**Folding camera quadcopter with propeller guards**

**Who and why**
- For travellers and families who film themselves. They want a drone that goes in a jacket pocket, starts from the hand and does no harm when it touches someone.
- We build on our own lines, so motors, camera, sensors and boards must plug together and be tested before the body closes.

**Goals and targets**
- 500,000 a year.
- Take-off mass under 250 g, the limit of the lightest drone class.
- Folded: within 150 × 70 × 190 mm. Unfolded: within 310 × 260 × 90 mm.
- Hover for 0.46 hours on one charge, drawing 48 W.
- Full thrust at least 1.7 times the weight at half charge.
- Every propeller guarded all round. An open hand laid on a guard must not touch the blades.
- Folds and unfolds by hand without tools, and stays folded or open in any attitude.

**Camera**
- 1/1.3 inch sensor, 82° view, steadied about three axes.
- Looks straight down and 45° up. Corrects at least 40° of roll and 25° of pan to each side.
- No part of the aircraft in the picture when looking level and straight ahead.

**Use and surroundings**
- Dry weather, 0 to 40 °C.
- Stands on flat ground with propellers and camera clear.
- Battery changed by hand in seconds. It protects itself against overcharge, deep discharge and short circuit, and its housing is rated UL 94 V-0.

**Must fit**
- USB-C plug, 8.3 × 2.6 mm mouth, for charging.
- microSD card, 15 × 11 × 1 mm.

**Open**
- Processes and suppliers are the designer's choice.

**Design reasoning**

**Four wheels in a pocket**

Two limits pull against each other: 48 W in hover wants large propellers, and a folded width of 70 mm wants small ones. Each rotor lifts a quarter of 249 g, 0.61 N. Through a disc 100 mm across, momentum theory asks 3.5 W of it, 14 W for four. After about 6 W for processor, camera and sensors, the rotors get 42 W, so a third of the electricity has to end up in the air. That is plausible at this size, but must be tested.

A guard round such a propeller is 114 mm across. Laid flat under the body it breaks the 70 mm limit. Shrunk to fit, it leaves a 56 mm propeller, which needs 1.8 times the power for the same lift. So the guards have to stand upright, side by side, like wheels. Each is 13.8 mm thick over its hubs, and four take 55 mm plus gaps.

A plain fore-and-aft hinge would stand them upright, but leave the front and rear wheels one behind the other, 234 mm long. I need a hinge that also brings their centres together. An axis that makes equal angles with the guard's upright normal and with the sideways direction does both in one turn. It comes out leaning 22° from level in front and 26° behind, with turns of 97° and 110°. The rear pair then stands inside, with about 1 mm between its lower hubs, and the front pair outside with about 2 mm to spare.

**Holding the folds**

With no lock to forget, each hinge has a spring and two face cams that push toward whichever end is nearer. The flanks rise 1.35 mm in 68°, and the spring gives about 22 N when open: 22 × 1.35 / 1.19 rad = 25 N·mm before friction. A guard with its rotor weighs about 21 g and hangs at most 66 mm out, 14 N·mm. The crest lies 48° from the open end, so even the rear fold ends on the flank. There, at its weakest, the spring still gives about 18 N and the cams 20 N·mm, so the guards stay put in any attitude.

In flight thrust does the holding. It lifts the guard against the body, which bears on the front lug 56 to 59 mm from the rotor while the hinge lies at 62.7 mm. At 1.2 N of full thrust the shortest lever gives 1.2 × 62.7 / 3.7 = 20 N. That settles the materials: knuckles, hinge barrels and tail foot are moulded in PA6-GF30, and the case, cams and shaft are metal injection moulded in 420 stainless steel, with cam and shaft hardened.

**The cages**

Carbon rods of 0.8 mm form the cage, fifteen above beside a strut and sixteen below. Moulded polypropylene spokes, at 1.5 GPa against some 120, need three times the diameter for the same stiffness. The 124 of them would weigh 23 g instead of 4.3 g.

The rims are polypropylene, light and tough, and it takes up no water, so they don't swell against the spokes. Upper and lower halves are moulded over the rods and hot-plate welded on two level lands, which closes the thin walls to a stiff tube. ABS hubs are bonded to the inner ends. The motor hangs from the upper hub, and its fixed post is screwed to the lower one, so both rows of spokes hold it.

The blades are PA6-GF30, hinged on shoulder screws so that they give way in a knock. They clear the rim by about 1.3 mm at the tightest place, a rib under the strut. A 1503 outrunner, wound for 2.8 N·mm/A, has about 0.4 Ω. I expect 12,000 rpm and about 5.6 N·mm in hover, against 7 rated. The drive board holds each motor to 4 A, which gives 11.2 N·mm, twice the torque of hover, at 17,000 rpm. There the back voltage is 5.0 V and the windings take 1.6 V, together 6.6 V of the nominal 7.16 V. Thrust is (17/12)², 2.0 times the weight. A tenth more turns, with 3.1 N·mm/A and 0.5 Ω, would leave only about 1.7 at 6.6 V, and the drag of closer spokes would take that below the target. The bell runs on two 3 × 6 × 2 mm ball bearings.

**A steady camera between the front wheels**

The camera sits in the nose, low enough to look down. From the lens, the front rims begin about 62° off the axis, and half the view is 41°. Three bought 14 mm direct-drive motors turn it in the order pan, roll, tilt. Pan has the hardest task: 16 g carried 11 mm ahead of its axis, banked 30°, asks 0.9 N·mm, against 2 rated. Roll and tilt carry nearly balanced masses.

The gimbal rests on four hollow silicone balls. At an estimated 0.45 N/mm each under about 22 g it floats near 45 Hz, well below the rotors' 200 Hz in hover. Its harness of micro-coaxial wires passes the motors' hollow shafts.

**Battery, boards and shell**

Two pouch cells in series hold 7.16 V × 3.11 Ah = 22.3 Wh and weigh 71 g. Two 18650 cells would add over 20 g. The battery is itself the upper rear of the body, which saves a second skin, and a latch on each side holds it. Its housing is PC-ABS V0, its protection board opens on overcharge, deep discharge or a short, and a 20 A fuse backs this up.

At this volume all shells are injection moulded, mostly 0.9 mm thick: PC-ABS for the lower body, ABS for nose cover and deck. The main board has an aluminium heat sink in the air stream between gimbal bay and belly slots. The drive board carries four sensorless motor bridges.

Each front rim has a leg. Folded, the legs cross the middle by about 3 mm, so I set them one spoke pitch apart from each other's mirror image, and they pass. A foot between the rear hinges is the third point.

**Putting it together**

Each guard is finished first, with motor, hinge and lead, then hung on the lower body and secured by barrels or tail foot. Sensors, heat sink and boards go in from above. Leads come up round the boards' edges and plug in on top, where rotors and lower sensors can be tested before the deck closes over them. Gimbal, nose board, window, nose cover and battery follow. The sockets for gimbal, nose board and satellite board lie ahead of the deck, so these too can be tested before the nose cover closes the body.

**Against the brief**

Mass is missed. The pieces come to 249 g without leads, and about 1.6 m of 26 AWG core adds 1.8 g of copper: 251 g. Insulation, the other cables and the small parts on the boards aren't in that sum and come on top. Closing the cages, as below, brings it to 256 g or more, so I have to find at least 7 g, first in the skins of lower body, nose cover and deck, where thinner walls must still be shown to fill.

Folded size is met at about 136 × 62 × 169 mm of 150 × 70 × 190, and unfolded size at about 281 × 234 × 79 mm of 310 × 260 × 90. With the present cages hover time isn't shown: 22.3 Wh / 48 W = 0.464 h is only 1% over the limit, which the 2 g of leads use up, and that empties the battery and leaves nothing for landing; the 48 W is to be tested. So that it never drops on anyone, the flight processor watches the battery's gauge and lands while charge is left, and in use the 0.46 h is missed. Even down to an empty battery only 48.5 W is allowed (22.3 Wh / 0.46 h), and I expect closed cages to draw more. Larger cells would add mass: will the buyer accept the shorter time that is then measured? Thrust is 2.0 times the weight by estimate, and still about 1.9 if the battery sags to 6.5 V under the 16 A of four motors. Whether 1.7 is left with the cages closed is to be tested.

The guards surround every propeller, and the upper spokes lie over 3 mm above the blades, the lower ones about 2.5 mm below, but safety for an open hand, and with it a safe start from the hand, is missed: near the rim the spokes stand 19.5 mm apart, so a fingertip can get in. Closing that to 12 mm takes 26 spokes a row, 80 more in all and 2.8 g that I don't have. Even then the gaps are 11 mm, and a child's fingertip of about 9 mm passes. So the cages must be closed further still, at some cost in thrust and hover time: to 8 mm gaps, which take about 36 spokes a row, 160 more than now and 5.6 g, and hubs with room for them, or closer, until a trial with an open hand and such a fingertip, from above and below, shows that they can't reach the blades. The hubs have to be worked out anew for that: in the present ones 36 spokes would stand 1.4 mm apart, and those beside the strut would run into its root. The model that follows has neither these cages nor the lighter body yet, and can't be released without both.

Folding by hand (39 N·mm over the crest, under 1 N at the rim) and staying at both ends is met by calculation; wear is to be tested, also of the motor leads, which cross the hinges in the open. The camera's travel is met: 130° down, 63° up, 47° of roll and 30° of pan to each side, where 90°, 45°, 40° and 25° are asked. The clear picture is met, with the rims at 62° and the view ending at 41°.

On flat ground the propellers stand about 5 mm and the camera about 20 mm clear, so that is met, but the aircraft sits about 9° nose-up and the two legs stand unequally far forward, so it also leans a little. Its left rear rim clears the ground by less than a millimetre, and grass or a rough floor will touch it. Shorter front legs must tip the tail up before release. Tool-free battery change is met, with about 6 N on each latch; that strains the tongues by 1%, and their life is to be tested. Pack protection isn't shown until its trip limits are set and each fault is tried. USB-C is met by a mouth of 8.34 × 2.56 mm, microSD by a slot of 11.2 × 1.1 mm, and plug-together testing by the order above. The V-0 rating at 0.9 mm and running at 0 and 40 °C are to be tested.

A welded guard can't be repaired, only swapped whole, and for that nose cover and deck have to come off. Making 500,000 a year takes 62 million spokes with the present cages and about 142 million with 36 a row, and the machines that lay them into the moulds have yet to be worked out. Nothing here is costed.

design.py (build123d, millimetres) builds the pieces and their assembly, and ends with product, the parts list, where each made piece names the folder of its shop programs. Part 1 of 3:

FILE: design.py
"""Folding camera quadcopter with four spoked propeller guards. x: its left, y: aft, z: up."""
import math
from functools import cache

from build123d import *


WALL = 0.9
DRAFT = 1
SEAM = 0.1  # gap between shells that meet
PLAY = 0.15  # round an inner piece
BOARD = 0.8
SCREW, PILOT, CLEAR, HEAD_ROOM, BOSS = 1.6, 1.25, 1.9, 3.3, 3.6  # thread-forming screws
SCREW_LENGTH, SEAT = 5, 1.0  # SEAT: plastic under a head

# Body: plan of the upper skin at two heights, as (z, three points of the side's arc, y of the tail)
SKIN_LOW = (44, ((25.3, -74), (31.0, -26), (22.3, 47)), 51.2)
SKIN_HIGH = (79, ((18.8, -74), (23.5, -18), (18.8, 47)), 43.2)
ROOF = ((-73, 77.1), (-10, 79.3), (45, 78.7))  # y, z along the middle
CROWN, ROOF_EDGE, TAIL_CORNER = 600, 3.8, 9
NOSE_Y, NOSE_EDGE = -73.3, 0.7
TUCK, LEANING, CHEEK_LEANING = 0.24, 1.12, 1.28  # the lower sides lean in by TUCK a millimetre; measured level, they are LEANING walls thick
# The seam between lower body and covers, as y, z
BROW, CHEEK, ELBOW, WAIST, TAIL = (-71, 78), (-68.4, 58.7), (-33.5, 43.9), (-15.3, 54), (48, 58.4)
NAPE = (-30.6, 79)  # top of the seam between nose cover and battery
BELLY_Z, FLOOR_Z, CHINE_SLOPE = 36.5, 37.6, 0.42
CHINE = ((25.5, -40), (11.7, 15))  # edge of the flat belly in plan
UNDERTAIL = ((14, 42), (46, 47))  # y, z
FAIRING = ((-31.4, 33.2), (-11, 38))  # lower edge of the fin behind a front hinge, y, z
KEEL_END = ((0, 11.6), (5.7, 13.1), (14.1, 19.1), (19.5, 12.3), (34, 4))  # in plan, from the middle out
FRONT_STOP = ((25, 30.3), (-43, -37.4), 41.2)  # a tab over each front strut's root: from and to in x and in y, and its top at the wall
BAY = ((0, -37), (7.5, -37), (9.5, -42), (15, -46.3), (23, -49.7), (22.2, -62), (20.6, -80))  # the gimbal's room in plan
BAY_TOP, BAY_WALL = 56.5, 1.25
CHIN = ((-74, 56.4), (-64, 54), (-59.5, 51.5), (-56.5, 47.5), (-53, 41), (-49.9, 36))  # front edge of the cheeks, y, z
WINDOW = ((18.7, 75.6), (21.8, 58.2))  # half width and z at top and bottom
WINDOW_CORNER, WINDOW_PROUD, WINDOW_SEAT = 2.8, 1.4, 1.0
LOUVRES, LOUVRE_PITCH, LOUVRE_WIDTH, LOUVRE_TOP = 10, 3.6, 1.8, 56.8
VENTS, VENT_PITCH, VENT_SIZE, VENT_Y = 8, 3.6, (2.2, 13), -0.7
DOWN_Y, DOWN_PITCH, DOWN_D = -21.4, 7, (5.4, 2.8)
LEAD_HOLES = ((13, -33.5, 5, 6), (3.9, 19.6, 4.6, 4))  # x, y, width, length
INTAKE = (16.5, -46.6, 43.5)  # x, y, z of the sill
USB_Y, USB_Z, CARD_Z, BUTTON_Y, BUTTON_Z = 13.3, 46, 50.1, -3, 47.3
BUTTON_SIZE, BUTTON_TRAVEL, FLANGE_AT, STEM = (9, 4.6), 0.3, 1.06, (1.6, 2.6, -0.2)  # STEM: across, depth of its tip, up
LATCH_Y, LATCH_SIZE, LATCH_FOOT, LATCH_TOP, LATCH_PROUD = 25.5, (11.6, 9), 0.6, 13.3, 0.9
# A latch's spring and hook, as seen upright from the seam: inward and up
TONGUE, TONGUE_ROOT, ROOT_AT, LATCH_TURN = (9, 1.1), (17, 19.6), 4.3, 4  # width and thickness; from and to in the shell's slot; its outer face there
HOOK_WIDTH, HOOK_TIP, SHANK, HOOK_BACK, HOOK_END = 6.8, 2.15, 3.1, 4.2, -4.4
CATCH, CATCH_DEPTH, LATCH_STOP = 3, 2.5, 5.6  # the deck's beam: inner face and underside; the tray's edge that ends the stroke

# Inside the body
MAIN_Z, DRIVE_Z, SATELLITE_Z, NOSE_BOARD_Y = 48.4, 50.4, 69.5, -66.5
MAIN_SCREWS, MAIN_RESTS, DRIVE_RESTS, DECK_SCREWS = (5.5, 11), (19, -28), (5, 26.3), ((20, -11), (14.5, 37))
MAIN_OUTLINE = ((17, -34), (23.2, -28), (23.2, 6), (21.9, 20.5))
DRIVE_OUTLINE = ((20.5, 22), (19, 37), (14, 44.2))
SATELLITE_Y, SATELLITE_SIZE, PATCH_SIZE = -47, (24, 24), (15, 15, 2)
SATELLITE_PAD, SATELLITE_PAD_AT = (4, 4), 9.7  # diameter and height; on these the inertial sensor floats at 60 Hz
NOSE_BOARD_SIZE, NOSE_BOARD_Z, NOSE_BOARD_SCREW = (32, 13.6), 67, 13.5
LAMPS, LAMP_PITCH, LAMP_Y, DEPTH_Y, DEPTH_EYES, BAFFLE_WALL = 7, 3.8, -4.3, 2.6, (4.6, 4.8), 0.55  # DEPTH_EYES: to each side, diameter
PILLAR, PILLAR_TOP = (18, -55), 69
SINK_Y, SINK_LENGTH, SINK_TOP, SINK_BASE, SINK_HEIGHT, SINK_SCREW, SINK_FINS = -3.5, 18, 46.45, 0.8, 5, 15.5, 9
DECK_SLOTS, DECK_SLOT, DECK_SLOT_PITCH, DECK_SLOT_Y = 5, (32, 3), 4.2, 4  # they lighten the deck
CHIP_SIZE = (12, 12, 1.2)
PLUG_Y, PLUG_SIZE, PLUG_END = 29, (15, 3.4), DRIVE_Z + 2.25
CELL_SIZE, CELL_Y, CELL_Z, CELL_TAB = (35.5, 55, 7.5), 9.9, 61.55, 6
CELL_RIBS, CELL_STOP_TOP, INSULATOR, FRONT_FOAM, TOP_FOAM = (0, 15.2), 74, 0.175, (32, 12, 1.5), (20, 30, 1.7)
PACK_BOARD_SIZE, PACK_BOARD_Y, PACK_BOARD_Z, PACK_SCREW = (29, 24), 22.5, 58.6, (12, PLUG_Y)
PEGS, PEG_D, PEG_LENGTH, TRAY_FEET, TRAY_RIM, RIM_STOPS = (13, -6), 2.4, 4.85, (9, 38), 3.1, (-10, 12, 35)

# Guards: centre of the upper spokes, pitch, roll and heading of the strut on the left side
GUARDS = {"front": ((83, -60, 34.6), 1.5, 1.5, 159.7), "rear": ((60, 60, 42.6), 6.4, 2.2, 215.4)}
CORNERS = [("front", 1), ("front", -1), ("rear", 1), ("rear", -1)]
RIM_R, DUCT_R, RIM_WALL = 57, 52, 0.72
RIM_TOP, RIM_SEAM, DUCT_SEAM, RIM_BOTTOM = 0.5, -2.2, -5.5, -10.4
SEAM_STEP = ((DUCT_R + 1.2, DUCT_SEAM), (DUCT_R + 3, RIM_SEAM))  # inside a rim, from the duct's level weld land up to the outer wall's
SPOKES, SPOKE_D, SPOKE_FROM, SPOKE_LENGTH, LOWER_SPOKE_Z, SPOKE_BOSS_R = 16, 0.8, 8.1, 45.5, -11.3, 50.8
SPOKE_PITCH = 360 / SPOKES
SPOKE_BOSS, SPOKE_SEAT = 1.2, 7.8  # radius of a rim's boss round a spoke; where its seat in the hub begins
RIM_PILOTS, RIM_PILOT = [k * SPOKE_PITCH for k in (2, 4, 8, 12, 14)], (0.9, -6.6)  # ribs that centre the ring on the lip: thickness and foot
STRUT_SEAM, STRUT_WIDTHS, STRUT_TOP, CHANNEL, CHANNEL_TOP = 21, (4, 6.6), 0.6, (1.6, 2.4), -0.3  # CHANNEL: in the strut, in the lug
STRUT_PEG, STRUT_PEG_AT, LEAD_COVER = (2.6, 0.9), (18.4, 2.05), (11.6, 51.8, 3, 0.25)  # LEAD_COVER: from, to, width, thickness
LUG_FROM, LUG_R, LUG_WIDTH, LUG_SCREW, LEAF_DEPTH = 54.7, 59, 14.4, (56.8, 5), 4.4
LUG_SPREAD = (17, 31)  # to each side of the lug the lip is solid, then runs out to its wall
LEGS = {1: 6.5 * SPOKE_PITCH, -1: 8.5 * SPOKE_PITCH}  # a spoke apart, so that they pass when folded
LEG_LENGTH, LEG_ROOT, LEG_TIP = 32.6, (16.4, 55, 63.8), (12, 57.6, 61.6)  # width, inner and outer radius
LEG_BLEND, LEG_FLOOR = 2.6, -28.5
ANTENNA, ANTENNA_R, ANTENNA_SEAT = (7, 18, 0.6), 59.6, 2.8  # a front leg's antenna is pressed into a slot in its floor
HUB_R, HUB_TOP, HUB_UNDER, HUB_VENTS, MOTOR_PCD = 10.1, 1.1, -1.1, (0, 120, 240), 10.5
LOWER_HUB_TOP, LOWER_HUB_UNDER = -10.3, -12.7
# Folds: reach from the guard's centre, depth under its spokes, skew to the strut, start of the cartridge
FOLDS = {"front": (62.7, -5.2, -1.5, -0.5), "rear": (65.5, -7.1, 2, -3.5)}
CASE_D, CASE_FLATS, CASE_NECK, CASE_STEP, CASE_ENDS, CASE_WALL = 5.9, 5.4, 5.3, 1, (-4.4, 5.05), 0.45
COLLAR_D, COLLAR_FROM = 6.1, 0.4  # a case's collar reaches up to its step
CAM_D, CAM_BODY, CAM_EAR, EAR_PLAY = 4.4, 0.8, 1.4, 0.04
CAM_LIFT, CAM_TOP, CAM_RAMP, CAM_OPEN = 1.35, 1, 68, 48  # lift, then in degrees: half the crest, a flank, and from the crests to the open pose
SPRING_D, SPRING_WIRE, SPRING_COILS, SPRING_FREE = 4.2, 0.7, 4.5, 8.2  # 22 N open, 34 N on the crests, 0.3 short of solid
KNUCKLE_LENGTH, DISC_FACE, DISC_BACK, RUNNING = 6, 5.1, 6.1, 0.08
END_PLAY = 0.1  # along a hinge: under the shaft's disc, and at its keyed end
DOG, DOG_SPARE = (2, 4.4), 2  # the dog on a shaft's disc: width and reach; degrees that it could turn on past the open stop
CAM_DROP = CAM_LIFT * (CAM_OPEN - 2 * CAM_TOP) / CAM_RAMP
CAM_AT = DISC_FACE - 2 * CAM_LIFT + CAM_DROP - CAM_BODY
SPRING_AT = CASE_ENDS[0] + CASE_WALL
SHAFT_D, SHAFT_FLATS, SHAFT_END, SHOULDER, PIN_D, PIN_LENGTH = 3, 2, 11.4, -4.9, 2, 2
CLIP = (1.5, 4, 0.4)  # DIN 6799 E-clip: groove, outside, thickness
CLIP_AT = CASE_ENDS[0] - CLIP[2] - 0.01
KEEPER, KEEPER_THICK = (9.1, 10.9), 1.6  # from and to, along a hinge in plan
KNUCKLE_R, BARREL_R, BARREL_LENGTH, BARREL_HOLE = 3.9, 4.8, 10.8, (8.7, 2.6)
BARREL_SEAT, BARREL_SCREW = 40.4, 8  # height of the bosses under the heads, and length
FOOT = ((1.4, 24.8), (6.6, 28.6), (5.8, 36.5), (3.6, 39))  # in plan
FOOT_Y, FOOT_Z = 34, 22.3

# Rotors
BELL_R, BELL_TOP, BELL_UNDER, POST_END, MOTOR_BASE = 8.9, -4.2, -9.6, -10.1, 2.1
BEARING, MOTOR_RACES, GIMBAL_RACES = (3, 6, 2), (-5.6, -9.6), (0.15, 2.6)  # MR63 and their heights
BLADE_PIVOT, BLADE_Z, BLADE_ROOT = 12.7, -6.7, (3.2, 1.4)
BLADE_SHOULDER, BLADE_HEAD, BLADE_PLAY = 2.4, (4, 0.9), (0.15, 0.1)  # of its screw; play round the shoulder and under the head
BLADE_SWING = 105  # to each side, until it meets the bell
# radius, trailing edge, leading edge, pitch, thickness
BLADE_ROWS = ((15, -2.9, 2.9, 0, 1.3), (19, -3.9, 3.7, 12, 1.25), (24, -5.6, 5.0, 19, 1.15), (32, -6.4, 6.2, 16, 1.05),
              (42, -6.7, 6.6, 12.5, 1.0), (47.5, -6.3, 6.3, 11, 0.95), (50, -4.8, 4.8, 10, 0.9))
BLADE_EDGE = 0.8  # the thinnest that fills
BLADE_HEADINGS = (62, 118, 136, 44)
HANDS = (-1, 1, 1, -1)  # 1: anticlockwise seen from above

# Gimbal
PAN_Y, TILT_Y, LENS_Z, PIVOT_END = -58.5, -72.6, 36.5, 10.4
GIMBAL_D, STATOR_LENGTH, ROTOR_LENGTH, AIR_GAP, GIMBAL_PCD = 14.4, 2.5, 2.6, 0.3, 8
GIMBAL_LENGTH = STATOR_LENGTH + AIR_GAP + ROTOR_LENGTH
SPIGOT_D, SPIGOT_FLAT, SPIGOT_LENGTH, GIMBAL_BORE = 7, 2.8, 1, 2.4
ROLL_BACK, COLUMN, YOKE_IN, YOKE_OUT = -48.8, (12.8, 4.4), 14.7, 18
YOKE_BACK, YOKE_BRIDGE, YOKE_CORNER = ROLL_BACK - GIMBAL_LENGTH, 2.2, -63
CAMERA_LEFT, CAMERA_RIGHT, CAMERA_HEIGHT = YOKE_IN - GIMBAL_LENGTH, -12.6, 17.2
CAMERA_FRONT, CAMERA_KNEE, CAMERA_SEAM, CAMERA_BACK, BEZEL = -12.2, -4.2, 6, 10.2, (18, 15.4)  # y from the tilt axis
DAMPERS, DAMPER_GAP, DAMPER_NECK, DAMPER_GRIP = ((10.5, -47), (19, -65.5)), 2.8, 3.2, 1.2  # the front pair lies just ahead of the gimbal's weight
DAMPER_BALL, DAMPER_WALL, DAMPER_SHOULDER = (2, 1.1), 0.5, 2  # its belly: radius of the bend's centre, and of the bend
PAN_RANGE, PAN_STOP = 30, (8.8, 2.2)  # the stop's pin: radius from the axis, diameter
PAN_TOP = BAY_TOP + DAMPER_GRIP + DAMPER_GAP
PAN_ARM_TOP, PAN_ARM_WALL = PAN_TOP - GIMBAL_LENGTH, 2.05

UP = (Align.CENTER, Align.CENTER, Align.MIN)
CUT, KEEP = Mode.SUBTRACT, Mode.INTERSECT


def tan(degrees):
    return math.tan(math.radians(degrees))


def along(a, b, at):
    """The second coordinate of the line from a to b, where the first is at."""
    return a[1] + (b[1] - a[1]) * (at - a[0]) / (b[0] - a[0])


def both(*points):
    """Each point and its mirror image on the right side."""
    return [(side * p[0], *p[1:]) for p in points for side in (1, -1)]


def symmetric(half):
    return [*half, *[(-x, y) for x, y in reversed(half) if x]]


def outline(points, radius=0, inset=0, plane=Plane.XY):
    """A face through points, with round corners."""
    turn = sum(a[0] * b[1] - b[0] * a[1] for a, b in zip(points, [*points[1:], points[0]]))
    with BuildSketch(plane) as sketch:
        Polygon(*(points if turn > 0 else points[::-1]), align=None)
        if inset:
            offset(amount=-inset, kind=Kind.INTERSECTION)
        if radius:
            fillet(sketch.vertices(), radius)
    return sketch.sketch.face()


def oblong(width, height, radius, plane=Plane.XY, at=(0, 0)):
    with BuildSketch(plane) as sketch:
        with Locations(at):
            RectangleRounded(width, height, radius) if radius else Rectangle(width, height)
    return sketch.sketch.face()


def level(z):
    return Plane.XY.offset(z)


def across(points, half=60):
    """A side profile (y, z), drawn out to both sides."""
    return Solid.extrude(outline(points, plane=Plane.YZ.offset(-half)), (2 * half, 0, 0))


def post(x, y, z0, z1, d, draft=DRAFT):
    """A round post that is d across at its free end z1, and grows toward z0."""
    root = d / 2 + abs(z1 - z0) * tan(draft)
    plane = Plane((x, y, z0), x_dir=(1, 0, 0), z_dir=(0, 0, z1 - z0))
    return Solid.make_cone(root, d / 2, abs(z1 - z0), plane) if draft else Solid.make_cylinder(d / 2, abs(z1 - z0), plane)


def block(x0, x1, y0, y1, z0, z1):
    return Solid.make_box(abs(x1 - x0), abs(y1 - y0), abs(z1 - z0), Plane((min(x0, x1), min(y0, y1), min(z0, z1))))


def rod(plane, d, start, end):
    return Solid.make_cylinder(d / 2, end - start, plane.offset(start))


def tapered(face, length, draft=DRAFT):
    return Solid.extrude_taper(face if length > 0 else -face, face.normal_at() * length, draft)


def with_flats(d, flats, start, end):
    """A round bar along z with two flats that face along x."""
    return rod(Plane.XY, d, start, end) & block(-flats / 2, flats / 2, -d, d, start, end)


def flipped(plane):
    """The frame in which the mirrored piece stands on the right side."""
    other = lambda v: Vector(-v.X, v.Y, v.Z)
    return Plane(other(plane.origin), x_dir=other(plane.x_dir), z_dir=other(plane.z_dir))


def on_side(plane, side):
    return plane if side > 0 else flipped(plane)


# ---- Where the guards and their folds lie ----

def guard_plane(end, side=1):
    """Origin in the middle of the upper spokes, x along the strut."""
    centre, pitch, roll, heading = GUARDS[end]
    return on_side(Plane(Pos(centre) * Rot(0, roll, 0) * Rot(pitch, 0, 0) * Rot(0, 0, heading)), side)


def fold_plane(end, side=1):
    """z runs down the hinge, which leans so that it stands the guard upright; x points to the guard's centre."""
    reach, depth, skew, start = FOLDS[end]
    guard = guard_plane(end)
    radial = guard.x_dir.rotate(Axis((0, 0, 0), guard.z_dir), skew)
    axis = radial.cross(Vector(1, 0, 0) - guard.z_dir)
    plane = Plane(guard.from_local_coords((reach, 0, depth)), x_dir=-radial, z_dir=axis * -axis.Z)
    return on_side(plane.offset(start), side)


def shaft_plane(end, side=1):
    """As the fold, but with x level: the shaft's flats stand upright."""
    fold = fold_plane(end)
    square = fold.z_dir.cross(Vector(0, 0, 1))
    return on_side(Plane(fold.origin, x_dir=square * square.X, z_dir=fold.z_dir), side)


def bearer_plane(end, side=1):
    """Upright under the fold, on the floor: x follows the hinge in plan."""
    fold = fold_plane(end)
    return on_side(Plane((fold.origin.X, fold.origin.Y, 0), x_dir=(fold.z_dir.X, fold.z_dir.Y, 0), z_dir=(0, 0, 1)), side)


def fold_angle(end, side):
    axis, normal, upright = fold_plane(end, side).z_dir, guard_plane(end, side).z_dir, Vector(side, 0, 0)
    a, b = (v - axis * v.dot(axis) for v in (normal, upright))
    return round(math.degrees(math.atan2(axis.dot(a.cross(b)), a.dot(b))), 1)


def dog_turn(end, side):
    """Turns a shaft so that its dog, along y, points down."""
    return Rot(0, 0, 180 * (shaft_plane(end, side).y_dir.Z > 0))


def case_place(end, side=1):
    """A cartridge's case, clocked so that its cam passes the top of the shaft's halfway through the fold."""
    return Location(shaft_plane(end, side)) * Rot(0, 0, -math.copysign(CAM_OPEN, fold_angle(end, side)))


# ---- The skin of the body ----

def seam_z(y):
    return along(*((CHEEK, ELBOW) if y < ELBOW[0] else (ELBOW, WAIST) if y < WAIST[0] else (WAIST, TAIL)), max(y, CHEEK[0]))


def skin_x(y, z):
    """Half the width of the upper skin."""
    def on_arc(points):
        arc = Edge.make_three_point_arc(*[(*p, 0) for p in points])
        return arc.arc_center.X + math.sqrt(arc.radius ** 2 - (y - arc.arc_center.Y) ** 2)
    return along(*[(height, on_arc(arc)) for height, arc, _ in (SKIN_LOW, SKIN_HIGH)], z)


def tuck_x(y, z):
    """Half the width of the lower skin."""
    return skin_x(y, seam_z(y)) + TUCK * (z - seam_z(y))


def tail_y(z):
    return along((SKIN_LOW[0], SKIN_LOW[2]), (SKIN_HIGH[0], SKIN_HIGH[2]), z)


def plan(width, knots, z, inset):
    """A level section: an arc from knot to knot on each side, and round corners at the tail."""
    with BuildSketch(level(z)) as sketch:
        with BuildLine():
            for side in (1, -1):
                for a, b in zip(knots, knots[1:]):
                    ThreePointArc(*[(side * (width(y, z) - inset), y) for y in (a, (a + b) / 2, b)])
            for y in (knots[0], knots[-1]):
                Line(*both((width(y, z) - inset, y)))
        make_face()
        fillet(sketch.vertices().group_by(Axis.Y)[-1], TAIL_CORNER - inset)
    return sketch.sketch.face()


@cache
def upper_skin(inset=0.0):
    """Sides and roof from nose to tail."""
    with BuildPart() as skin:
        loft([plan(skin_x, (NOSE_Y - 5 - inset, tail_y(z) - inset), z, inset) for z in (40 - inset, 82)], ruled=True)
        with BuildSketch(Plane.YZ):
            with BuildLine():
                ridge = Edge.make_three_point_arc(*[(*p, 0) for p in ROOF])
                centre, radius = ridge.arc_center, ridge.radius - inset
                top = ThreePointArc(*[(y, centre.Y + math.sqrt(radius ** 2 - (y - centre.X) ** 2)) for y in (-90, -10, 60)])
                Polyline(top @ 1, (60, 95), (-90, 95), top @ 0)
            make_face()
        roof = Axis((0, 0, ROOF[1][1] - CROWN), (0, 1, 0))
        add(revolve(axis=roof, revolution_arc=8, mode=Mode.PRIVATE).rotate(roof, -4), mode=CUT)
        fillet([e for e in skin.faces().sort_by(Axis.Z)[-1].edges() if e.center().Y > NOSE_Y], ROOF_EDGE - inset)
    return skin.solid()


def under_tail(inset=0.0):
    """The room for the rear guards, behind the keel."""
    with BuildPart() as room:
        extrude(outline(symmetric([*KEEL_END, (34, 70), (0, 70)]), inset=-inset - 0.15, plane=level(20)), 32, taper=0.6)
        add(across([*[(y, along(*UNDERTAIL, y) + inset * BAY_WALL / WALL) for y in (-10, 80)], (80, 70), (-10, 70)]), mode=CUT)
    return room.solid()


def undertail_z(y):
    return along(*UNDERTAIL, y)


def undertail_plane(lift=0.0):
    return Plane((0, 0, undertail_z(0) + lift), x_dir=(1, 0, 0), z_dir=(0, undertail_z(0) - undertail_z(1), 1))


@cache
def lower_sides(inset=0.0):
    tail = lambda z: TAIL[0] + TUCK * (z - TAIL[1]) - inset * LEANING
    knots = (NOSE_Y - 4 - inset, CHEEK[0], ELBOW[0], WAIST[0])
    width = lambda y, z: tuck_x(y, z) - inset * (CHEEK_LEANING - LEANING) * (y <= ELBOW[0])
    with BuildPart() as sides:
        loft([plan(width, (*knots, tail(z)), z, inset * LEANING) for z in (BELLY_Z + inset, 64 + inset)], ruled=True)
    return sides.solid()


@cache
def lower_skin(inset=0.0):
    """Sides, belly, chines and the underside of the tail."""
    a, b = (Vector(*p, BELLY_Z) for p in CHINE)
    chine = Plane(a, z_dir=(a - b).cross(Vector(1, 0, CHINE_SLOPE))).offset(inset)
    with BuildPart() as skin:
        add(lower_sides(inset))
        for side in (1, -1):
            split(bisect_by=on_side(chine, side))
        add(under_tail(inset), mode=CUT)
        add(block(-40, 40, -90, NOSE_Y, 30, 70), mode=CUT)
    return skin.solid()


@cache
def bay(wall=0.0):
    wall *= BAY_WALL / WALL
    with BuildPart() as room:
        extrude(outline(symmetric([*BAY, (0, BAY[-1][1])]), inset=-wall - 6 * tan(1.5), plane=level(BELLY_Z - 6)), BAY_TOP + wall - BELLY_Z + 6, taper=1.5)
    return room.solid()


def under_seam(lift=0.0):
    """All that lies under the long seam or before the brow."""
    brow = lambda z: (along(BROW[::-1], CHEEK[::-1], z) + lift, z)
    seam = [(y, seam_z(y) + lift) for y in (ELBOW[0], WAIST[0], 90)]
    return across([(-110, 100), brow(100), (CHEEK[0] + lift, CHEEK[1] + lift), *seam, (90, 0), (-110, 0)], 70)


def nape_y(z):
    return along(WAIST[::-1], NAPE[::-1], z)


def behind_nape(shift=0.0):
    """All that lies behind the slanted seam between nose cover and battery."""
    return across([(nape_y(z) + shift, z) for z in (40, 90)] + [(80, 90), (80, 40)], 50)


def on_deck(low, high):
    """The layer between two heights above the battery's seam."""
    return across([(y, along(WAIST, TAIL, y) + h) for y, h in ((-40, low), (70, low), (70, high), (-40, high))], 55)


def window_face(y, inset=0.0):
    return outline(symmetric(WINDOW), WINDOW_CORNER - inset, inset, Plane.XZ.offset(-y))


def side_plane(y, z, side=1):
    """On the lower skin, z pointing out along x."""
    return on_side(Plane((tuck_x(y, z), y, z), x_dir=(0, 1, 0), z_dir=(1, 0, 0)), side)


def side_openings(side):
    """The button's hole; on the left also the mouths of the USB-C socket (8.3 x 2.6 plug) and the microSD slot (11 x 1), with room for a nail."""
    mouths = [(BUTTON_Y, BUTTON_Z, BUTTON_SIZE[0] + 0.4, BUTTON_SIZE[1] + 0.4, BUTTON_SIZE[1] / 2 + 0.1)]
    mouths += [(USB_Y, USB_Z, 9.6, 3.7, 1.6), (USB_Y, CARD_Z, 13.1, 2, 0.6), (USB_Y, CARD_Z + 0.75, 8, 3.2, 1.4)] * (side > 0)
    return [Solid.extrude(oblong(*size, side_plane(y, z, side).offset(-2)), (side * 50, 0, 0)) for y, z, *size in mouths]


def nose_openings():
    """The window's seat and the pilot holes for the nose board."""
    seat = Solid.extrude(window_face(NOSE_Y + WINDOW_SEAT), (0, -40, 0))
    light = tapered(window_face(NOSE_Y + 0.5, 0.9), -5, 0.5)
    pilots = [rod(Plane((x, NOSE_BOARD_Y, NOSE_BOARD_Z), z_dir=(0, 1, 0)), PILOT, -1, 5) for x, in both((NOSE_BOARD_SCREW,))]
    return [seat, light, *pilots]


def nose_board_seat(depth=1):
    return block(-16.5, 16.5, NOSE_BOARD_Y - depth, NOSE_BOARD_Y, NOSE_BOARD_Z - NOSE_BOARD_SIZE[1] / 2 - 0.3, 72)


def louvres():
    return [tapered(oblong(LOUVRE_WIDTH + 0.4, 10, 0, level(44), ((k - (LOUVRES - 1) / 2) * LOUVRE_PITCH, 47.6)), LOUVRE_TOP - 44) for k in range(LOUVRES)]


def intakes():
    return [tapered(oblong(2.6, 8, 0, level(BAY_TOP + 3), (x, y)), z - BAY_TOP - 3) for x, y, z in both(INTAKE)]


def pillar_bores():
    return [post(x, y, BAY_TOP - 1, PILLAR_TOP - SEAT, HEAD_ROOM, 0.6) for x, y in both(PILLAR)]


def pin_lug(end, side):
    """Carries the round end of a hinge's shaft."""
    shaft, bearer = shaft_plane(end, side), bearer_plane(end, side)
    face = shaft.offset(SHOULDER - 0.05)
    back = bearer.to_local_coords(shaft.offset(SHOULDER - PIN_LENGTH - 1).origin).X
    with BuildPart() as lug:
        with BuildSketch(face):
            Circle(2.5)
            up = math.copysign(1, face.y_dir.Z)
            add(outline([(2.49, 0), (2.75, 9 * up), (-2.75, 9 * up), (-2.49, 0)]))
        extrude(amount=-8)
        split(bisect_by=Plane(bearer.from_local_coords((back, 0, BELLY_Z)), z_dir=bearer.x_dir - Vector(0, 0, -tan(DRAFT))))
        split(bisect_by=level(BELLY_Z + 6 if end == "front" else undertail_z(face.origin.Y) + 0.7), keep=Keep.BOTTOM)
        add(lower_skin(WALL / 2), mode=CUT)
    return lug.solids().sort_by(SortBy.VOLUME)[-1]


def beside_shaft(end, side, x, rise):
    """A point in the upright plane of a hinge: x along it in plan, and rise from its axis."""
    shaft = shaft_plane(end, side)
    flat = math.hypot(shaft.z_dir.X, shaft.z_dir.Y)
    return x, shaft.origin.Z + (x * shaft.z_dir.Z + rise) / flat


def upright_plane(end, side):
    bearer = bearer_plane(end, side)
    return Plane(bearer.origin, x_dir=bearer.x_dir, z_dir=bearer.x_dir.cross(Vector(0, 0, 1)))


def shaft_slot(end, side):
    """An upright slot for the keyed end of a hinge's shaft, and for its keeper; its leaning sides lead the flats in, and its end takes the shaft's thrust."""
    shaft, bearer, half = shaft_plane(end, side), bearer_plane(end, side), SHAFT_D / 2 + 0.02
    near, far = (bearer.to_local_coords(shaft.offset(s).origin).X for s in (KNUCKLE_LENGTH - 2, SHAFT_END + END_PLAY))
    lower, upper = (far - rise * shaft.z_dir.Z for rise in (-half, half))
    points = [beside_shaft(end, side, x, rise) for x, rise in ((near, -half), (lower, -half), (upper, half))] + [(upper + 0.4, 50), (near, 50)]
    sides = [outline(points, plane=upright_plane(end, side).offset(way * (SHAFT_FLATS / 2 + 0.02))) for way in (1, -1)]
    lean = [face.rotate(Axis(face.vertices().sort_by(Axis.Z)[0].center(), shaft.z_dir), way * 1.2) for face, way in zip(sides, (1, -1))]
    return Solid.make_loft([face.outer_wire() for face in lean], True)


def keeper(end, side):
    """A blade under the belly that reaches into the slot and holds the shaft down in it."""
    bearer = bearer_plane(end, side)
    tip = beside_shaft(end, side, KEEPER[1], SHAFT_D / 2 + 0.1)
    top = BELLY_Z if end == "front" else undertail_z(bearer.from_local_coords((KEEPER[1], 0, 0)).Y)
    with BuildPart() as blade:
        extrude(oblong(KEEPER[1] - KEEPER[0], KEEPER_THICK, 0, bearer.offset(tip[1] - 0.5), (sum(KEEPER) / 2, 0)), top + 1 - tip[1], taper=-0.6)
        shaft = shaft_plane(end, side)
        split(bisect_by=Plane(upright_plane(end, side).from_local_coords(tip), z_dir=shaft.y_dir * shaft.y_dir.Z))
    return blade.solid()


def fairing(side):
    """The side wall runs down as a fin behind the front hinge."""
    rows = [[(tuck_x(y, z) - 0.2, z), (tuck_x(y, 40) - 0.35, 40), (tuck_x(y, 40) - wide, 40), (tuck_x(y, z) - 1.4, z)] for (y, z), wide in zip(FAIRING, (4, 2))]
    return Solid.make_loft([outline([(side * x, z) for x, z in row], plane=Plane.XZ.offset(-y)).outer_wire() for row, (y, _) in zip(rows, FAIRING)], True)


def barrel_holes(side):
    """Where a barrel's two screws pass the belly."""
    return [bearer_plane("front", side).from_local_coords((BARREL_HOLE[0], way * side * BARREL_HOLE[1], BARREL_SEAT)) for way in (-1, 1)]


def rear_stop(side):
    """A pad that a rear guard's lug bears on under thrust."""
    guard = guard_plane("rear", side)
    spot = guard.from_local_coords((LUG_R - 1.1, 0, RIM_TOP))
    with BuildPart() as pad:
        extrude(oblong(1.8, 6, 0.6, Plane(spot - Vector(0, 0, 1), x_dir=(guard.x_dir.X, guard.x_dir.Y, 0), z_dir=(0, 0, 1))), 7, taper=-DRAFT)
        split(bisect_by=guard.offset(RIM_TOP + 0.02))
        split(bisect_by=undertail_plane(0.5), keep=Keep.BOTTOM)
    return pad.solid()


def lug_seat(side):
    """The room of a front guard's lug, whose top bears on the body under thrust and on landing."""
    return Location(guard_plane("front", side)) * block(RIM_R - 6, LUG_R + 0.2, -LUG_WIDTH / 2 - 0.2, LUG_WIDTH / 2 + 0.2, RIM_SEAM - 6, RIM_TOP + 0.02)


def front_stop(side):
    """A tab that reaches out over the lug, and behind it a gusset between wall and floor."""
    (inner, outer), (fore, aft), top = FRONT_STOP
    wall, middle = tuck_x((fore + aft) / 2, top), (fore + aft) / 2
    with BuildPart() as stop:
        extrude(outline([(inner, BELLY_Z), (outer, BELLY_Z), (outer, BELLY_Z + 1.8), (wall, top), (inner, top)], plane=Plane.XZ.offset(-aft)), aft - fore)
        add(lower_skin(WALL / 2), mode=CUT)
    with BuildPart() as gusset:
        extrude(outline([(wall - 7, BELLY_Z), (wall + 1, BELLY_Z), (wall + 1, top + 1.5)], plane=Plane.XZ.offset(-middle)), WALL / 2, both=True)
        add(lower_skin(WALL / 2), mode=KEEP)
    return [part if side > 0 else mirror(part, Plane.YZ) for part in (stop.part, gusset.part)]


def damper_seats():
    return [post(x, y, PAN_TOP + 4, BAY_TOP + DAMPER_GRIP, 2 * sum(DAMPER_BALL) + 0.4) for x, y in both(*DAMPERS)]


def pan_stop_way(z, play):
    """The arc that the pan stop's pin sweeps."""
    radius, d = PAN_STOP
    with BuildPart() as way:
        with BuildSketch(Plane((0, PAN_Y, z))):
            SlotArc(Edge.make_circle(radius, start_angle=90 - PAN_RANGE, end_angle=90 + PAN_RANGE), d + play)
        extrude(amount=3)
    return way.solid()


def floor_bosses():
    """x, y and top of each screw boss that stands on the floor."""
    tops = ((MAIN_SCREWS, MAIN_Z), (DECK_SCREWS[0], MAIN_Z), (DECK_SCREWS[1], DRIVE_Z), ((SINK_SCREW, SINK_Y), SINK_TOP - SINK_BASE))
    return [(x, y, top) for spot, top in tops for x, y in both(spot)]


def belly_openings():
    """Lenses, vents, speaker slits and the holes for the motor leads."""
    with BuildSketch(level(BELLY_Z - 1)) as holes:
        with Locations(*both(*[(VENT_PITCH * (VENTS - k) / 2, VENT_Y) for k in (1, 3)])):
            RectangleRounded(1.6, VENT_SIZE[1] - 1, 0.5)
        with Locations((0, VENT_Y + 1)), GridLocations(VENT_PITCH, 0, 4, 1):
            Rectangle(1.1, 5)
        with Locations(*both((DOWN_PITCH, DOWN_Y))):
            Circle(DOWN_D[0] / 2)
        with Locations((0, DOWN_Y)):
            Circle(DOWN_D[1] / 2)
    leads = [Solid.make_loft([oblong(width + 2 * flare, length + 2 * flare, 1.4 + flare, skin.offset(z), p).outer_wire() for z, flare in ((-0.1, 0.4), (0.35, 0), (2, 0))], True)
             for (x, y, width, length), skin in zip(LEAD_HOLES, (level(BELLY_Z), undertail_plane())) for p in both((x, y))]
    return [*[Solid.extrude(face, (0, 0, 2.6)) for face in holes.sketch.faces()], *leads]


def pin_hole(end, side):
    radius, floor = PIN_D / 2 + 0.05, SHOULDER - PIN_LENGTH - 0.1
    return Location(shaft_plane(end, side)) * turned([(0, SHOULDER + 1), (radius, SHOULDER + 1), (radius, floor), (0, floor - radius * tan(31))])


@cache
def lower_room(wall=WALL):
    with BuildPart() as room:
        add(lower_skin(wall))
        split(bisect_by=level(FLOOR_Z - WALL + wall))
        cheeks = BAY[4][1] + wall - 0.2
        add([bay(wall), across([(-90, 30), (cheeks, 30), (cheeks - 40 * tan(DRAFT), 70), (-90, 70)])], mode=CUT)
    return room.solid()


@cache
def lower_shell():
    """Belly, cheeks, the frame of the window and the gimbal's bay."""
    with BuildPart() as frame:
        add(upper_skin())
        split(bisect_by=Plane.XZ.offset(-NOSE_Y), keep=Keep.BOTTOM)
        split(bisect_by=Plane((0, *CHEEK), z_dir=(0, 1, (CHEEK[0] - BROW[0]) / (BROW[1] - CHEEK[1]))), keep=Keep.BOTTOM)
        split(bisect_by=level(CHEEK[1] - 0.1))
        fillet([e for e in frame.faces().sort_by(Axis.Y)[0].edges() if e.center().Z > CHEEK[1]], NOSE_EDGE)
    with BuildPart() as shell:
        add(lower_skin())
        add(under_seam(), mode=KEEP)
        split(bisect_by=level(CHEEK[1] - 0.05), keep=Keep.BOTTOM)
        add([frame.part, bay(WALL) & block(-40, 40, CHEEK[0] - 2, 0, ELBOW[1] - 2, 70), fairing(1), fairing(-1)])
        add(lower_room(), mode=CUT)
        add([bay(), across([*CHIN, (CHIN[-1][0], 30), (CHIN[0][0], 30)])], mode=CUT)
    return shell.solid()


@cache
def make_lower_body(drilled=True):
    screws, pins = [*barrel_holes(1), *barrel_holes(-1)], [shaft_plane("rear", side).offset(SHOULDER - PIN_LENGTH).origin for side in (1, -1)]
    with BuildPart() as bosses:
        add([*[post(x, y, BELLY_Z, top, BOSS - 0.2) for x, y, top in floor_bosses()], post(0, FOOT_Y, BELLY_Z, DRIVE_Z - 1.6, BOSS),
             *[post(x, y, BELLY_Z, top, 1.8) for spot, top in ((MAIN_RESTS, MAIN_Z), (DRIVE_RESTS, DRIVE_Z)) for x, y in both(spot)],
             *[post(p.X, p.Y, BELLY_Z, p.Z, BOSS + 0.2) for p in screws], *[post(p.X, p.Y, BELLY_Z, p.Z + 2, 4.2) for p in pins],
             block(-15, 15, VENT_Y - 8, VENT_Y + 8, BELLY_Z, FLOOR_Z + 0.5), block(-7, 7, -36, -26, BELLY_Z, FLOOR_Z + WALL)])
        add(lower_skin(WALL / 2), mode=KEEP)
    with BuildPart() as posts:
        for x, in both((NOSE_BOARD_SCREW,)):
            extrude(oblong(4, 4.4, 0.5, level(BAY_TOP + 0.3), (x, NOSE_BOARD_Y + 2)), NOSE_BOARD_Z + 2 - BAY_TOP, taper=DRAFT)
        add(nose_board_seat(), mode=CUT)
    with BuildPart() as recesses:
        with BuildSketch(level(BELLY_Z)):
            with Locations((0, VENT_Y)), GridLocations(VENT_PITCH, 0, VENTS, 1):
                RectangleRounded(*VENT_SIZE, 0.6)
        extrude(amount=0.5)
        with BuildSketch(level(BELLY_Z)):
            with Locations((0, -30.5)):
                RectangleRounded(12, 7, 0.6)
                Circle(1, mode=CUT)
        extrude(amount=WALL)
    pillars = [post(x, y, BAY_TOP + 0.3, PILLAR_TOP, HEAD_ROOM + 2 * WALL, 0.6) for x, y in both(PILLAR)]
    sensor_pad = tapered(oblong(23.5, 10.5, 3.5, level(BELLY_Z + 0.1), (0, DOWN_Y)), -0.45, 45)
    spine = tapered(oblong(1.2, 13.4, 0, level(undertail_z(24) + 0.2), (0, KEEL_END[0][1] + 6)), -5.5) - lower_skin(WALL / 2)
    with BuildPart() as body:
        add(lower_shell())
        add([*front_stop(1), *front_stop(-1)])
        add([bosses.part, posts.part, *pillars, sensor_pad, spine, rear_stop(1), rear_stop(-1), *[f(*corner) for f in (pin_lug, keeper) for corner in CORNERS]])
        add([recesses.part, *pillar_bores(), *intakes(), *louvres(), *nose_openings(), *side_openings(1), *side_openings(-1)], mode=CUT)
        add([*belly_openings(), *[pin_hole(*corner) for corner in CORNERS if drilled],
             *[post(p.X, p.Y, BELLY_Z - 1, p.Z + 0.1, CLEAR, 0) for p in screws], lug_seat(1), lug_seat(-1),
             post(0, FOOT_Y, BELLY_Z, DRIVE_Z, PILOT, 0),
             *[post(x, y, top + 1, top - (3.8 if top == DRIVE_Z else 5), PILOT, 0) for x, y, top in floor_bosses()],
             *[post(x, y, BAY_TOP - 1, BAY_TOP + 2, DAMPER_NECK, 0) for x, y in both(*DAMPERS)],
             *damper_seats(),
             post(0, PAN_Y, BAY_TOP - 1, BAY_TOP + 2, GIMBAL_D + 1.8, 0), pan_stop_way(BAY_TOP - 1, 1.8),
             *[post(x, y, PILLAR_TOP - 2, PILLAR_TOP + 1, CLEAR, 0) for x, y in both(PILLAR)]], mode=CUT)
    return body.part


@cache
def make_nose_cover():
    with BuildPart() as bosses:
        add([post(x, y, 80, PILLAR_TOP, BOSS - 0.2) for x, y in both(PILLAR)])
        add([post(x, SATELLITE_Y + y, 80, SATELLITE_Z + BOARD + SATELLITE_PAD[1], SATELLITE_PAD[0]) for x, y in SATELLITE_PADS])
        add(upper_skin(WALL / 2), mode=KEEP)
    with BuildPart() as cover:
        add(upper_skin())
        add([upper_skin(WALL), under_seam(SEAM), behind_nape(-SEAM)], mode=CUT)
        add(bosses.part)
        add([post(x, y, PILLAR_TOP - 1, 80, PILOT, 0) & upper_skin(1.2 * WALL) for x, y in both(PILLAR)], mode=CUT)
        add([post(x, SATELLITE_Y + y, SATELLITE_Z, 80, SATELLITE_PAD[0] - 2.2 * WALL) & upper_skin(1.2 * WALL) for x, y in SATELLITE_PADS], mode=CUT)
    return cover.part


@cache
def make_window():
    """Smoke-tinted: it passes infrared and a fifth of the lamps' green, and looks black over the dark room behind it."""
    with BuildPart() as window:
        extrude(window_face(NOSE_Y + WINDOW_SEAT - 0.05, 0.1), WINDOW_SEAT)
        loft([window_face(NOSE_Y - 0.05, 0.1), window_face(NOSE_Y - WINDOW_PROUD, 1.9)], ruled=True)
        loft([window_face(NOSE_Y + WINDOW_SEAT, 1.2), window_face(NOSE_Y - WINDOW_PROUD + 1, 2.2)], ruled=True, mode=CUT)
    return window.part


@cache
def make_light_baffle():
    """A cell round each lamp and a sleeve round each eye of the depth sensor, from the nose board to the window."""
    front, (apart, eye) = NOSE_BOARD_Y - NOSE_Y + WINDOW_PROUD - 1, DEPTH_EYES
    cell = LAMP_PITCH - BAFFLE_WALL - 0.1
    with BuildPart() as baffle:
        extrude(oblong(LAMPS * LAMP_PITCH + BAFFLE_WALL + 0.1, LAMP_PITCH + BAFFLE_WALL + 0.1, 0.6, level(front), (0, LAMP_Y)), BOARD - front, taper=0.5)
        extrude(oblong(2 * apart, DEPTH_Y - LAMP_Y, 0, level(front), (0, (DEPTH_Y + LAMP_Y) / 2)), -0.6)
        add([post(x, DEPTH_Y, front, BOARD + 3, eye + 2 * BAFFLE_WALL) for x, in both((apart,))])
        add([post(x, DEPTH_Y, 0, front, eye - 0.06, 0) for x, in both((apart,))], mode=CUT)
        add([tapered(oblong(cell, cell, 0.3, level(front), ((k - (LAMPS - 1) / 2) * LAMP_PITCH, LAMP_Y)), -front, -0.5) for k in range(LAMPS)], mode=CUT)
    return baffle.part


def button_plane(side):
    return side_plane(BUTTON_Y, BUTTON_Z, side)


def button_wall():
    """The lower skin as the left button sees it."""
    slope = (tuck_x(BUTTON_Y - 4, BUTTON_Z) - tuck_x(BUTTON_Y + 4, BUTTON_Z)) / 8
    return Plane((0, 0, 0), x_dir=(1, 0, -slope), z_dir=(slope, -TUCK, 1))


@cache
def make_button(side=1):
    """Flush with the leaning wall; a flange keeps it in, a stem reaches the switch."""
    wall = button_wall()
    with BuildPart() as button:
        extrude(oblong(*BUTTON_SIZE, BUTTON_SIZE[1] / 2 - 0.1, level(-3)), 6)
        split(bisect_by=wall.offset(0.1), keep=Keep.BOTTOM)
        split(bisect_by=wall.offset(-FLANGE_AT - 0.4))
        with BuildPart():
            extrude(oblong(BUTTON_SIZE[0] + 2.6, 3, 1, level(-4), (0, -0.6)), 6)
            split(bisect_by=wall.offset(-FLANGE_AT), keep=Keep.BOTTOM)
            split(bisect_by=wall.offset(-FLANGE_AT - 1))
        add(post(0, STEM[2], -1.2, -STEM[1], STEM[0], 0))
        extrude(oblong(4.4, 0.9, 0.4, wall.offset(-0.1)), 0.4)
    return button.part if side > 0 else mirror(button.part, Plane.XZ)


def deck_wells():
    return [(x, y, z + BOARD) for spot, z in zip(DECK_SCREWS, (MAIN_Z, DRIVE_Z)) for x, y in both(spot)]


def latch_plane(side=1):
    """On the battery's side at its lower edge: x aft on the left and forward on the right, y up the wall, z out."""
    z = seam_z(LATCH_Y)
    point = lambda y, z: Vector(skin_x(y, z), y, z)
    aft, up = point(LATCH_Y + 5, seam_z(LATCH_Y + 5)) - point(LATCH_Y - 5, seam_z(LATCH_Y - 5)), point(LATCH_Y, z + 10) - point(LATCH_Y, z)
    plane = Plane(point(LATCH_Y, z), x_dir=aft, z_dir=aft.cross(up))
    other = flipped(plane)
    return plane if side > 0 else Plane(other.origin, x_dir=-other.x_dir, z_dir=other.z_dir)


def latch_upright(side, y0, y1, half, z0, z1, draft=0):
    """A block at a latch, upright as the moulds draw: y inward from the skin, z up from the seam."""
    latch = latch_plane(side)
    inward = Vector(0, 0, 1).cross(latch.x_dir).normalized()
    base = Plane(latch.origin, x_dir=latch.x_dir, z_dir=latch.x_dir.cross(inward)).offset(z0)
    section = lambda rise: Pos(0, 0, rise) * oblong(2 * (half + rise * tan(draft)), y1 - y0 + 2 * rise * tan(draft), 0, base, (0, (y0 + y1) / 2))
    return Solid.make_loft([section(rise).outer_wire() for rise in (0, z1 - z0)], True)


def deck_catches():
    """A deep beam along each edge, under which a latch hooks, and a rib from its end to the nearest screw."""
    well = DECK_SCREWS[1]
    with BuildPart() as beams:
        add([latch_upright(side, 0, CATCH, 11, -CATCH_DEPTH, -0.5) for side in (1, -1)])
        for side in (1, -1):
            with BuildPart():
                extrude(outline([(side * x, y) for x, y in ((well[0], well[1] - 1.5), (23, 29.5), (23, 31), (well[0], well[1]))], plane=level(50)), 10)
                add(on_deck(-CATCH_DEPTH - 0.4, -0.5), mode=KEEP)
        add(lower_sides(WALL + PLAY), mode=KEEP)
    return beams.part


def peg_guides():
    """A funnel and a bore for each of the battery's pegs."""
    bore = PEG_D / 2 + 0.15
    return [Pos(x, y, seam_z(y)) * turned([(0, 0.3), (bore + 1.1, 0.3), (bore, -1), (bore, -PEG_LENGTH), (0, -PEG_LENGTH)]) for x, y in both(PEGS)]


@cache
def make_deck():
    """Floor and front wall of the battery's bay."""
    with BuildPart() as bulkhead:
        add(upper_skin(WALL + PLAY))
        add(behind_nape(-0.2 - 1.2 * WALL), mode=KEEP)
        add([behind_nape(-0.2), on_deck(-30, -0.5)], mode=CUT)
    with BuildPart() as deck:
        add(lower_sides(WALL + PLAY))
        add(on_deck(-0.1 - WALL, -0.1), mode=KEEP)
        add(behind_nape(-0.2 - 1.2 * WALL), mode=KEEP)
        add(bulkhead.part & block(-26, 26, -40, 0, 40, 90))
        add([post(x, y, seam_z(y) - 0.6, z, HEAD_ROOM + 2 * WALL) for x, y, z in deck_wells()])
        add([deck_catches(), *[post(x, y, seam_z(y) - 0.6, seam_z(y) - 2.6, PEG_D + 0.3 + 2 * WALL, 12) for x, y in both(PEGS)]])
        add([post(x, y, 60, z + SEAT, HEAD_ROOM) for x, y, z in deck_wells()], mode=CUT)
        add([post(x, y, z - 1, z + 2, CLEAR, 0) for x, y, z in deck_wells()], mode=CUT)
        add([*peg_guides(), *[post(x, y, 50, 60, BOSS + 0.4, 0) for x, y in both(PACK_SCREW)]], mode=CUT)
        add([latch_upright(side, CATCH, LATCH_STOP + 0.3, HOOK_WIDTH / 2 + 0.6, -6, 2) for side in (1, -1)], mode=CUT)
        extrude(oblong(PLUG_SIZE[0] + 3, PLUG_SIZE[1] + 3, 0.8, level(50), (0, PLUG_Y)), 10, mode=CUT)
        with BuildSketch(level(50)), Locations((0, DECK_SLOT_Y)), GridLocations(DECK_SLOT_PITCH, 0, DECK_SLOTS, 1):
            SlotOverall(*DECK_SLOT, rotation=90)
        extrude(amount=10, mode=CUT)
    return deck.part


def latch_window(side):
    width, top = LATCH_SIZE[0] + 0.7, LATCH_TOP + 0.35
    face = oblong(width, top + 6, 2.6, latch_plane(side).offset(-0.4), (0, top / 2 - 3))
    return Solid.extrude(Pos(-side * 1.4, 0, 0) * face, (side * 30, 0, 0))


def tongue_slots():
    return [latch_upright(side, ROOT_AT - 0.04, ROOT_AT + TONGUE[1] + 0.04, TONGUE[0] / 2 + 0.3, TONGUE_ROOT[0] - 0.2, TONGUE_ROOT[1] + 0.4) for side in (1, -1)]

@cache
def make_battery_shell():
    with BuildPart() as inside:  # a socket for each latch's tongue, and ribs on which the tray's rim stops
        add([latch_upright(side, 2, ROOT_AT + TONGUE[1] + 0.04 + WALL, TONGUE[0] / 2 + 0.3 + WALL, TONGUE_ROOT[0], 24, DRAFT) for side in (1, -1)])
        for y in RIM_STOPS:
            z = seam_z(y) + TRAY_RIM
            add([tapered(oblong(4, WALL, 0, level(z - 1), (x, y)), 10, -DRAFT) & on_deck(TRAY_RIM, 30) for x, in both((skin_x(y, z) + 2 - 2 * WALL,))])
        add(upper_skin(WALL / 2), mode=KEEP)
    with BuildPart() as shell:
        add(upper_skin())
        for side in (1, -1):
            latch = latch_plane(side)
            loft([oblong(LATCH_SIZE[0] + 2 * grow, LATCH_TOP + 8 + grow, 2.6 + grow, latch.offset(out), (0, (LATCH_TOP + grow) / 2 - 4))
                  for grow, out in ((3.9, -0.6), (1.1, LATCH_PROUD - 0.3))], ruled=True)
        add(behind_nape(SEAM), mode=KEEP)
        add([upper_skin(WALL), on_deck(-30, SEAM)], mode=CUT)
        add(inside.part)
        add([latch_window(1), latch_window(-1), *tongue_slots()], mode=CUT)
    return shell.part


def on_latch(inward, up):
    """A point in the side view of a latch, which leans with the battery's wall."""
    lean = math.asin(latch_plane().z_dir.Z)
    return inward * math.sin(lean) + up * math.cos(lean), up * math.sin(lean) - inward * math.cos(lean)


@cache
def make_latch():
    """Its tongue is bonded in a socket of the shell; 6 N on the ribbed pad bend it and draw the hook in."""
    (width, height), (tongue, thickness) = LATCH_SIZE, TONGUE
    with BuildPart() as latch:
        extrude(oblong(width, LATCH_TOP - LATCH_FOOT, 2.3, level(-WALL), (0, (LATCH_TOP + LATCH_FOOT) / 2)), WALL + 0.2)
        extrude(oblong(width - 1, height - 1, 2, level(0.2), (0, LATCH_TOP - height / 2)), LATCH_PROUD, taper=20)
        for rib in range(-2, 3):
            extrude(oblong(0.7, height - 4, 0.3, level(0.2 + LATCH_PROUD), (rib * 1.6, LATCH_TOP - height / 2)), 0.15)
        under = -CATCH_DEPTH - 0.1
        hook = [on_latch(*p) for p in ((SHANK, 0), (SHANK, under), (HOOK_TIP, under), (HOOK_TIP, under - 0.3), (HOOK_BACK - WALL, HOOK_END), (HOOK_BACK, HOOK_END), (HOOK_BACK, 2))]
        extrude(outline([(5.5, -0.5), (LATCH_FOOT, -0.5), (LATCH_FOOT, -WALL), *hook, (5.5, -WALL)], plane=Plane.YZ.offset(-HOOK_WIDTH / 2)), HOOK_WIDTH)
        root = [on_latch(ROOT_AT + way * thickness, up) for way, up in ((0, TONGUE_ROOT[0]), (0, TONGUE_ROOT[1]), (1, TONGUE_ROOT[1]), (1, TONGUE_ROOT[0]))]
        face, back = root[0][1], root[-1][1]
        heel = [(LATCH_TOP - 1.4, back), (LATCH_TOP - 3.4, -WALL), (LATCH_TOP, -WALL), (LATCH_TOP, face)]
        extrude(outline([*root, *heel], plane=Plane.YZ.offset(-tongue / 2)), tongue)
    return latch.part


def cell_cradle():
    """Ribs under the cells, which rise as stops before, behind and beside them; the middle one steps down under the protection board."""
    fore, aft, side = CELL_Y - CELL_SIZE[1] / 2 - FRONT_FOAM[2], CELL_Y + CELL_SIZE[1] / 2 + 0.1, CELL_SIZE[0] / 2 + 0.1
    bed, board, lean = CELL_Z - INSULATOR, PACK_BOARD_Y - PACK_BOARD_SIZE[1] / 2 - 0.2, 12.5 * tan(DRAFT)
    front = [(-30, 53), (-30, CELL_STOP_TOP), (fore - lean, CELL_STOP_TOP), (fore, bed)]
    ends = [(board, bed), (board + 0.05, PACK_BOARD_Z), (board + 2, PACK_BOARD_Z), (board + 2.1, 53)], [(aft, bed), (aft + lean, CELL_STOP_TOP), (aft + 1.5, CELL_STOP_TOP), (aft + 5, 53)]
    with BuildPart() as ribs:
        for x, end in zip(CELL_RIBS, ends):
            add([tapered(oblong(WALL + 0.4, 90, 0, level(53), (u, 5)), CELL_STOP_TOP - 53, 0.52) & across([*front, *end]) for u in {x, -x}])
        for way in (1, -1):
            profile = outline([(way * x, z) for x, z in ((side, 53), (side + 0.35, CELL_STOP_TOP), (side + 1.4, CELL_STOP_TOP), (side + 5, 53))], plane=Plane.XZ.offset(20))
            add(tapered(oblong(60, WALL + 0.4, 0, level(53)), CELL_STOP_TOP - 53, 0.52) & Solid.extrude(profile, (0, 40, 0)))
        add(on_deck(0.5, 30) & behind_nape(0.6), mode=KEEP)
    return ribs.part


def under_tray():
    """Pointed pegs that steer the battery home, and the bosses of the protection board."""
    radius = PEG_D / 2
    peg = turned([(0, 0.5), (radius, 0.5), (radius - 0.05, 1.2 - PEG_LENGTH), (0.45, -PEG_LENGTH), (0, -PEG_LENGTH)])
    return [*[Pos(x, y, seam_z(y)) * peg for x, y in both(PEGS)], *[post(x, y, seam_z(y) + 0.5, PACK_BOARD_Z + BOARD - SCREW_LENGTH - 0.2, BOSS - 0.2) for x, y in both(PACK_SCREW)]]


@cache
def make_battery_tray():
    """Floor and front wall of the battery, with a rim that is bonded inside the shell."""
    mouth = (upper_skin(2 * WALL + 0.05) & on_deck(-5, TRAY_RIM)).faces().sort_by(Axis.Z)[-1]
    with BuildPart() as tray:
        add(upper_skin(WALL + 0.05))
        add(on_deck(SEAM, 40), mode=KEEP)
        add(behind_nape(SEAM), mode=KEEP)
        add([room & behind_nape(SEAM + 1.2 * WALL) for room in (on_deck(TRAY_RIM, 50), Solid.extrude(mouth, (0, 0, WALL + SEAM - TRAY_RIM)))], mode=CUT)
        add([cell_cradle(), *under_tray(), *[post(x, y, seam_z(y) + 0.5, PACK_BOARD_Z, BOSS, 0) for x, y in both(PACK_SCREW)]])
        add([post(x, y, 50, 60, 3, 0) & on_deck(-0.1, 0.5) for x, y in both(TRAY_FEET, (PEGS[0] + 5, PEGS[1] + 2))])
        add([latch_upright(side, -2, LATCH_STOP, LATCH_SIZE[0] / 2 + 0.4, -1, TRAY_RIM + 1) for side in (1, -1)], mode=CUT)
        add([post(x, y, 50, 60, PILOT, 0) for x, y in both(PACK_SCREW)], mode=CUT)
        extrude(oblong(PLUG_SIZE[0] + 0.4, PLUG_SIZE[1] + 0.4, 0.3, level(50), (0, PLUG_Y)), 10, mode=CUT)
    return tray.part


@cache
def make_cell_insulator():
    """A sheet between the cells and the ribs and board under them."""
    with BuildPart() as sheet:
        extrude(oblong(*CELL_SIZE[:2], 2), INSULATOR)
    return sheet.part


@cache
def make_barrel(side=1):
    """Holds the keyed end of a front hinge's shaft. Built upright, x along the hinge in plan."""
    bearer = bearer_plane("front")
    local = Location(bearer).inverse()
    axis = Plane(local * Location(shaft_plane("front")))
    up = math.copysign(1, axis.y_dir.Z)
    with BuildPart() as barrel:
        with BuildSketch(axis.offset(2)):
            Circle(BARREL_R)
            add(outline([(BARREL_R - 0.01, 0), (BARREL_R + 0.2, 12 * up), (-BARREL_R - 0.2, 12 * up), (0.01 - BARREL_R, 0)]))
        extrude(amount=BARREL_LENGTH)
        extrude(outline([(12.6, 6), (9, 6), (7.05, 3), (7.05, -3), (9, -6), (12.6, -6)], plane=level(BELLY_Z)), -16, taper=DRAFT, mode=KEEP)
        add(local * shaft_slot("front", 1), mode=CUT)
        add([post(*tuple(bearer.to_local_coords(p))[:2], BELLY_Z + 1, BELLY_Z - 6, PILOT, 0) for p in barrel_holes(1)], mode=CUT)
    return barrel.part


def foot_hollow():
    """Cores the foot out from above, to each side of its screw."""
    top = undertail_z(FOOT[-1][1]) + 1
    with BuildPart() as hollow:
        extrude(outline(symmetric([(5.3, 31.2), (4.8, 36.1), (3.2, 37.9)]), 0.8, plane=level(top)), 29 - top, taper=DRAFT)
        add([post(0, FOOT_Y, FOOT_Z, top, HEAD_ROOM + 2 * WALL + 0.3), tapered(oblong(4, 20, 0, level(top), (0, FOOT_Y)), FOOT_Z - top, -DRAFT)], mode=CUT)
    return hollow.part


@cache
def make_tail_foot():
    """Holds the keyed ends of both rear hinges' shafts, and carries the tail on the ground."""
    knee, top = 28.5, undertail_z(FOOT_Y)
    shape = lambda z: outline(symmetric(FOOT), 1.2, (top + 1 - z) * tan(DRAFT), level(z))
    with BuildPart() as foot:
        loft([shape(top + 1), shape(knee)], ruled=True)
        loft([shape(knee), outline(symmetric([(1.6, FOOT_Y - 4.3), (4.2, FOOT_Y - 2), (4.2, FOOT_Y + 2), (2.4, FOOT_Y + 4)]), 1.2, plane=level(FOOT_Z))], ruled=True)
        add(under_tail(), mode=KEEP)
        add([shaft_slot("rear", side) for side in (1, -1)], mode=CUT)
        add([foot_hollow(), post(0, FOOT_Y, FOOT_Z - 1, top - 1.4, HEAD_ROOM + 0.3), post(0, FOOT_Y, FOOT_Z, top + 2, CLEAR, 0)], mode=CUT)
    return foot.part


# ---- Guards, in the guard's own frame ----

def spokes(upper):
    """The angles of the spokes; above, the strut takes the first place."""
    return [k * SPOKE_PITCH for k in range(upper, SPOKES)]


@cache
def make_spoke():
    with BuildPart() as spoke:
        Cylinder(SPOKE_D / 2, SPOKE_LENGTH, align=UP)
    return spoke.part


def spoke_place(angle, z):
    return Rot(0, 0, angle) * Pos(SPOKE_FROM, 0, z) * Rot(0, 90, 0)


def laid_spokes(upper):
    return [spoke_place(a, 0 if upper else LOWER_SPOKE_Z) * make_spoke() for a in spokes(upper)]


def leg_face(z, inset=0.0):
    """A level section of a leg, pointing along x."""
    width, inner, outer = (along((RIM_SEAM, a), (-LEG_LENGTH, b), z) for a, b in zip(LEG_ROOT, LEG_TIP))
    return oblong(outer - inner - 2 * inset, width - 2 * inset, 1.7 - inset, level(z), ((inner + outer) / 2, 0))
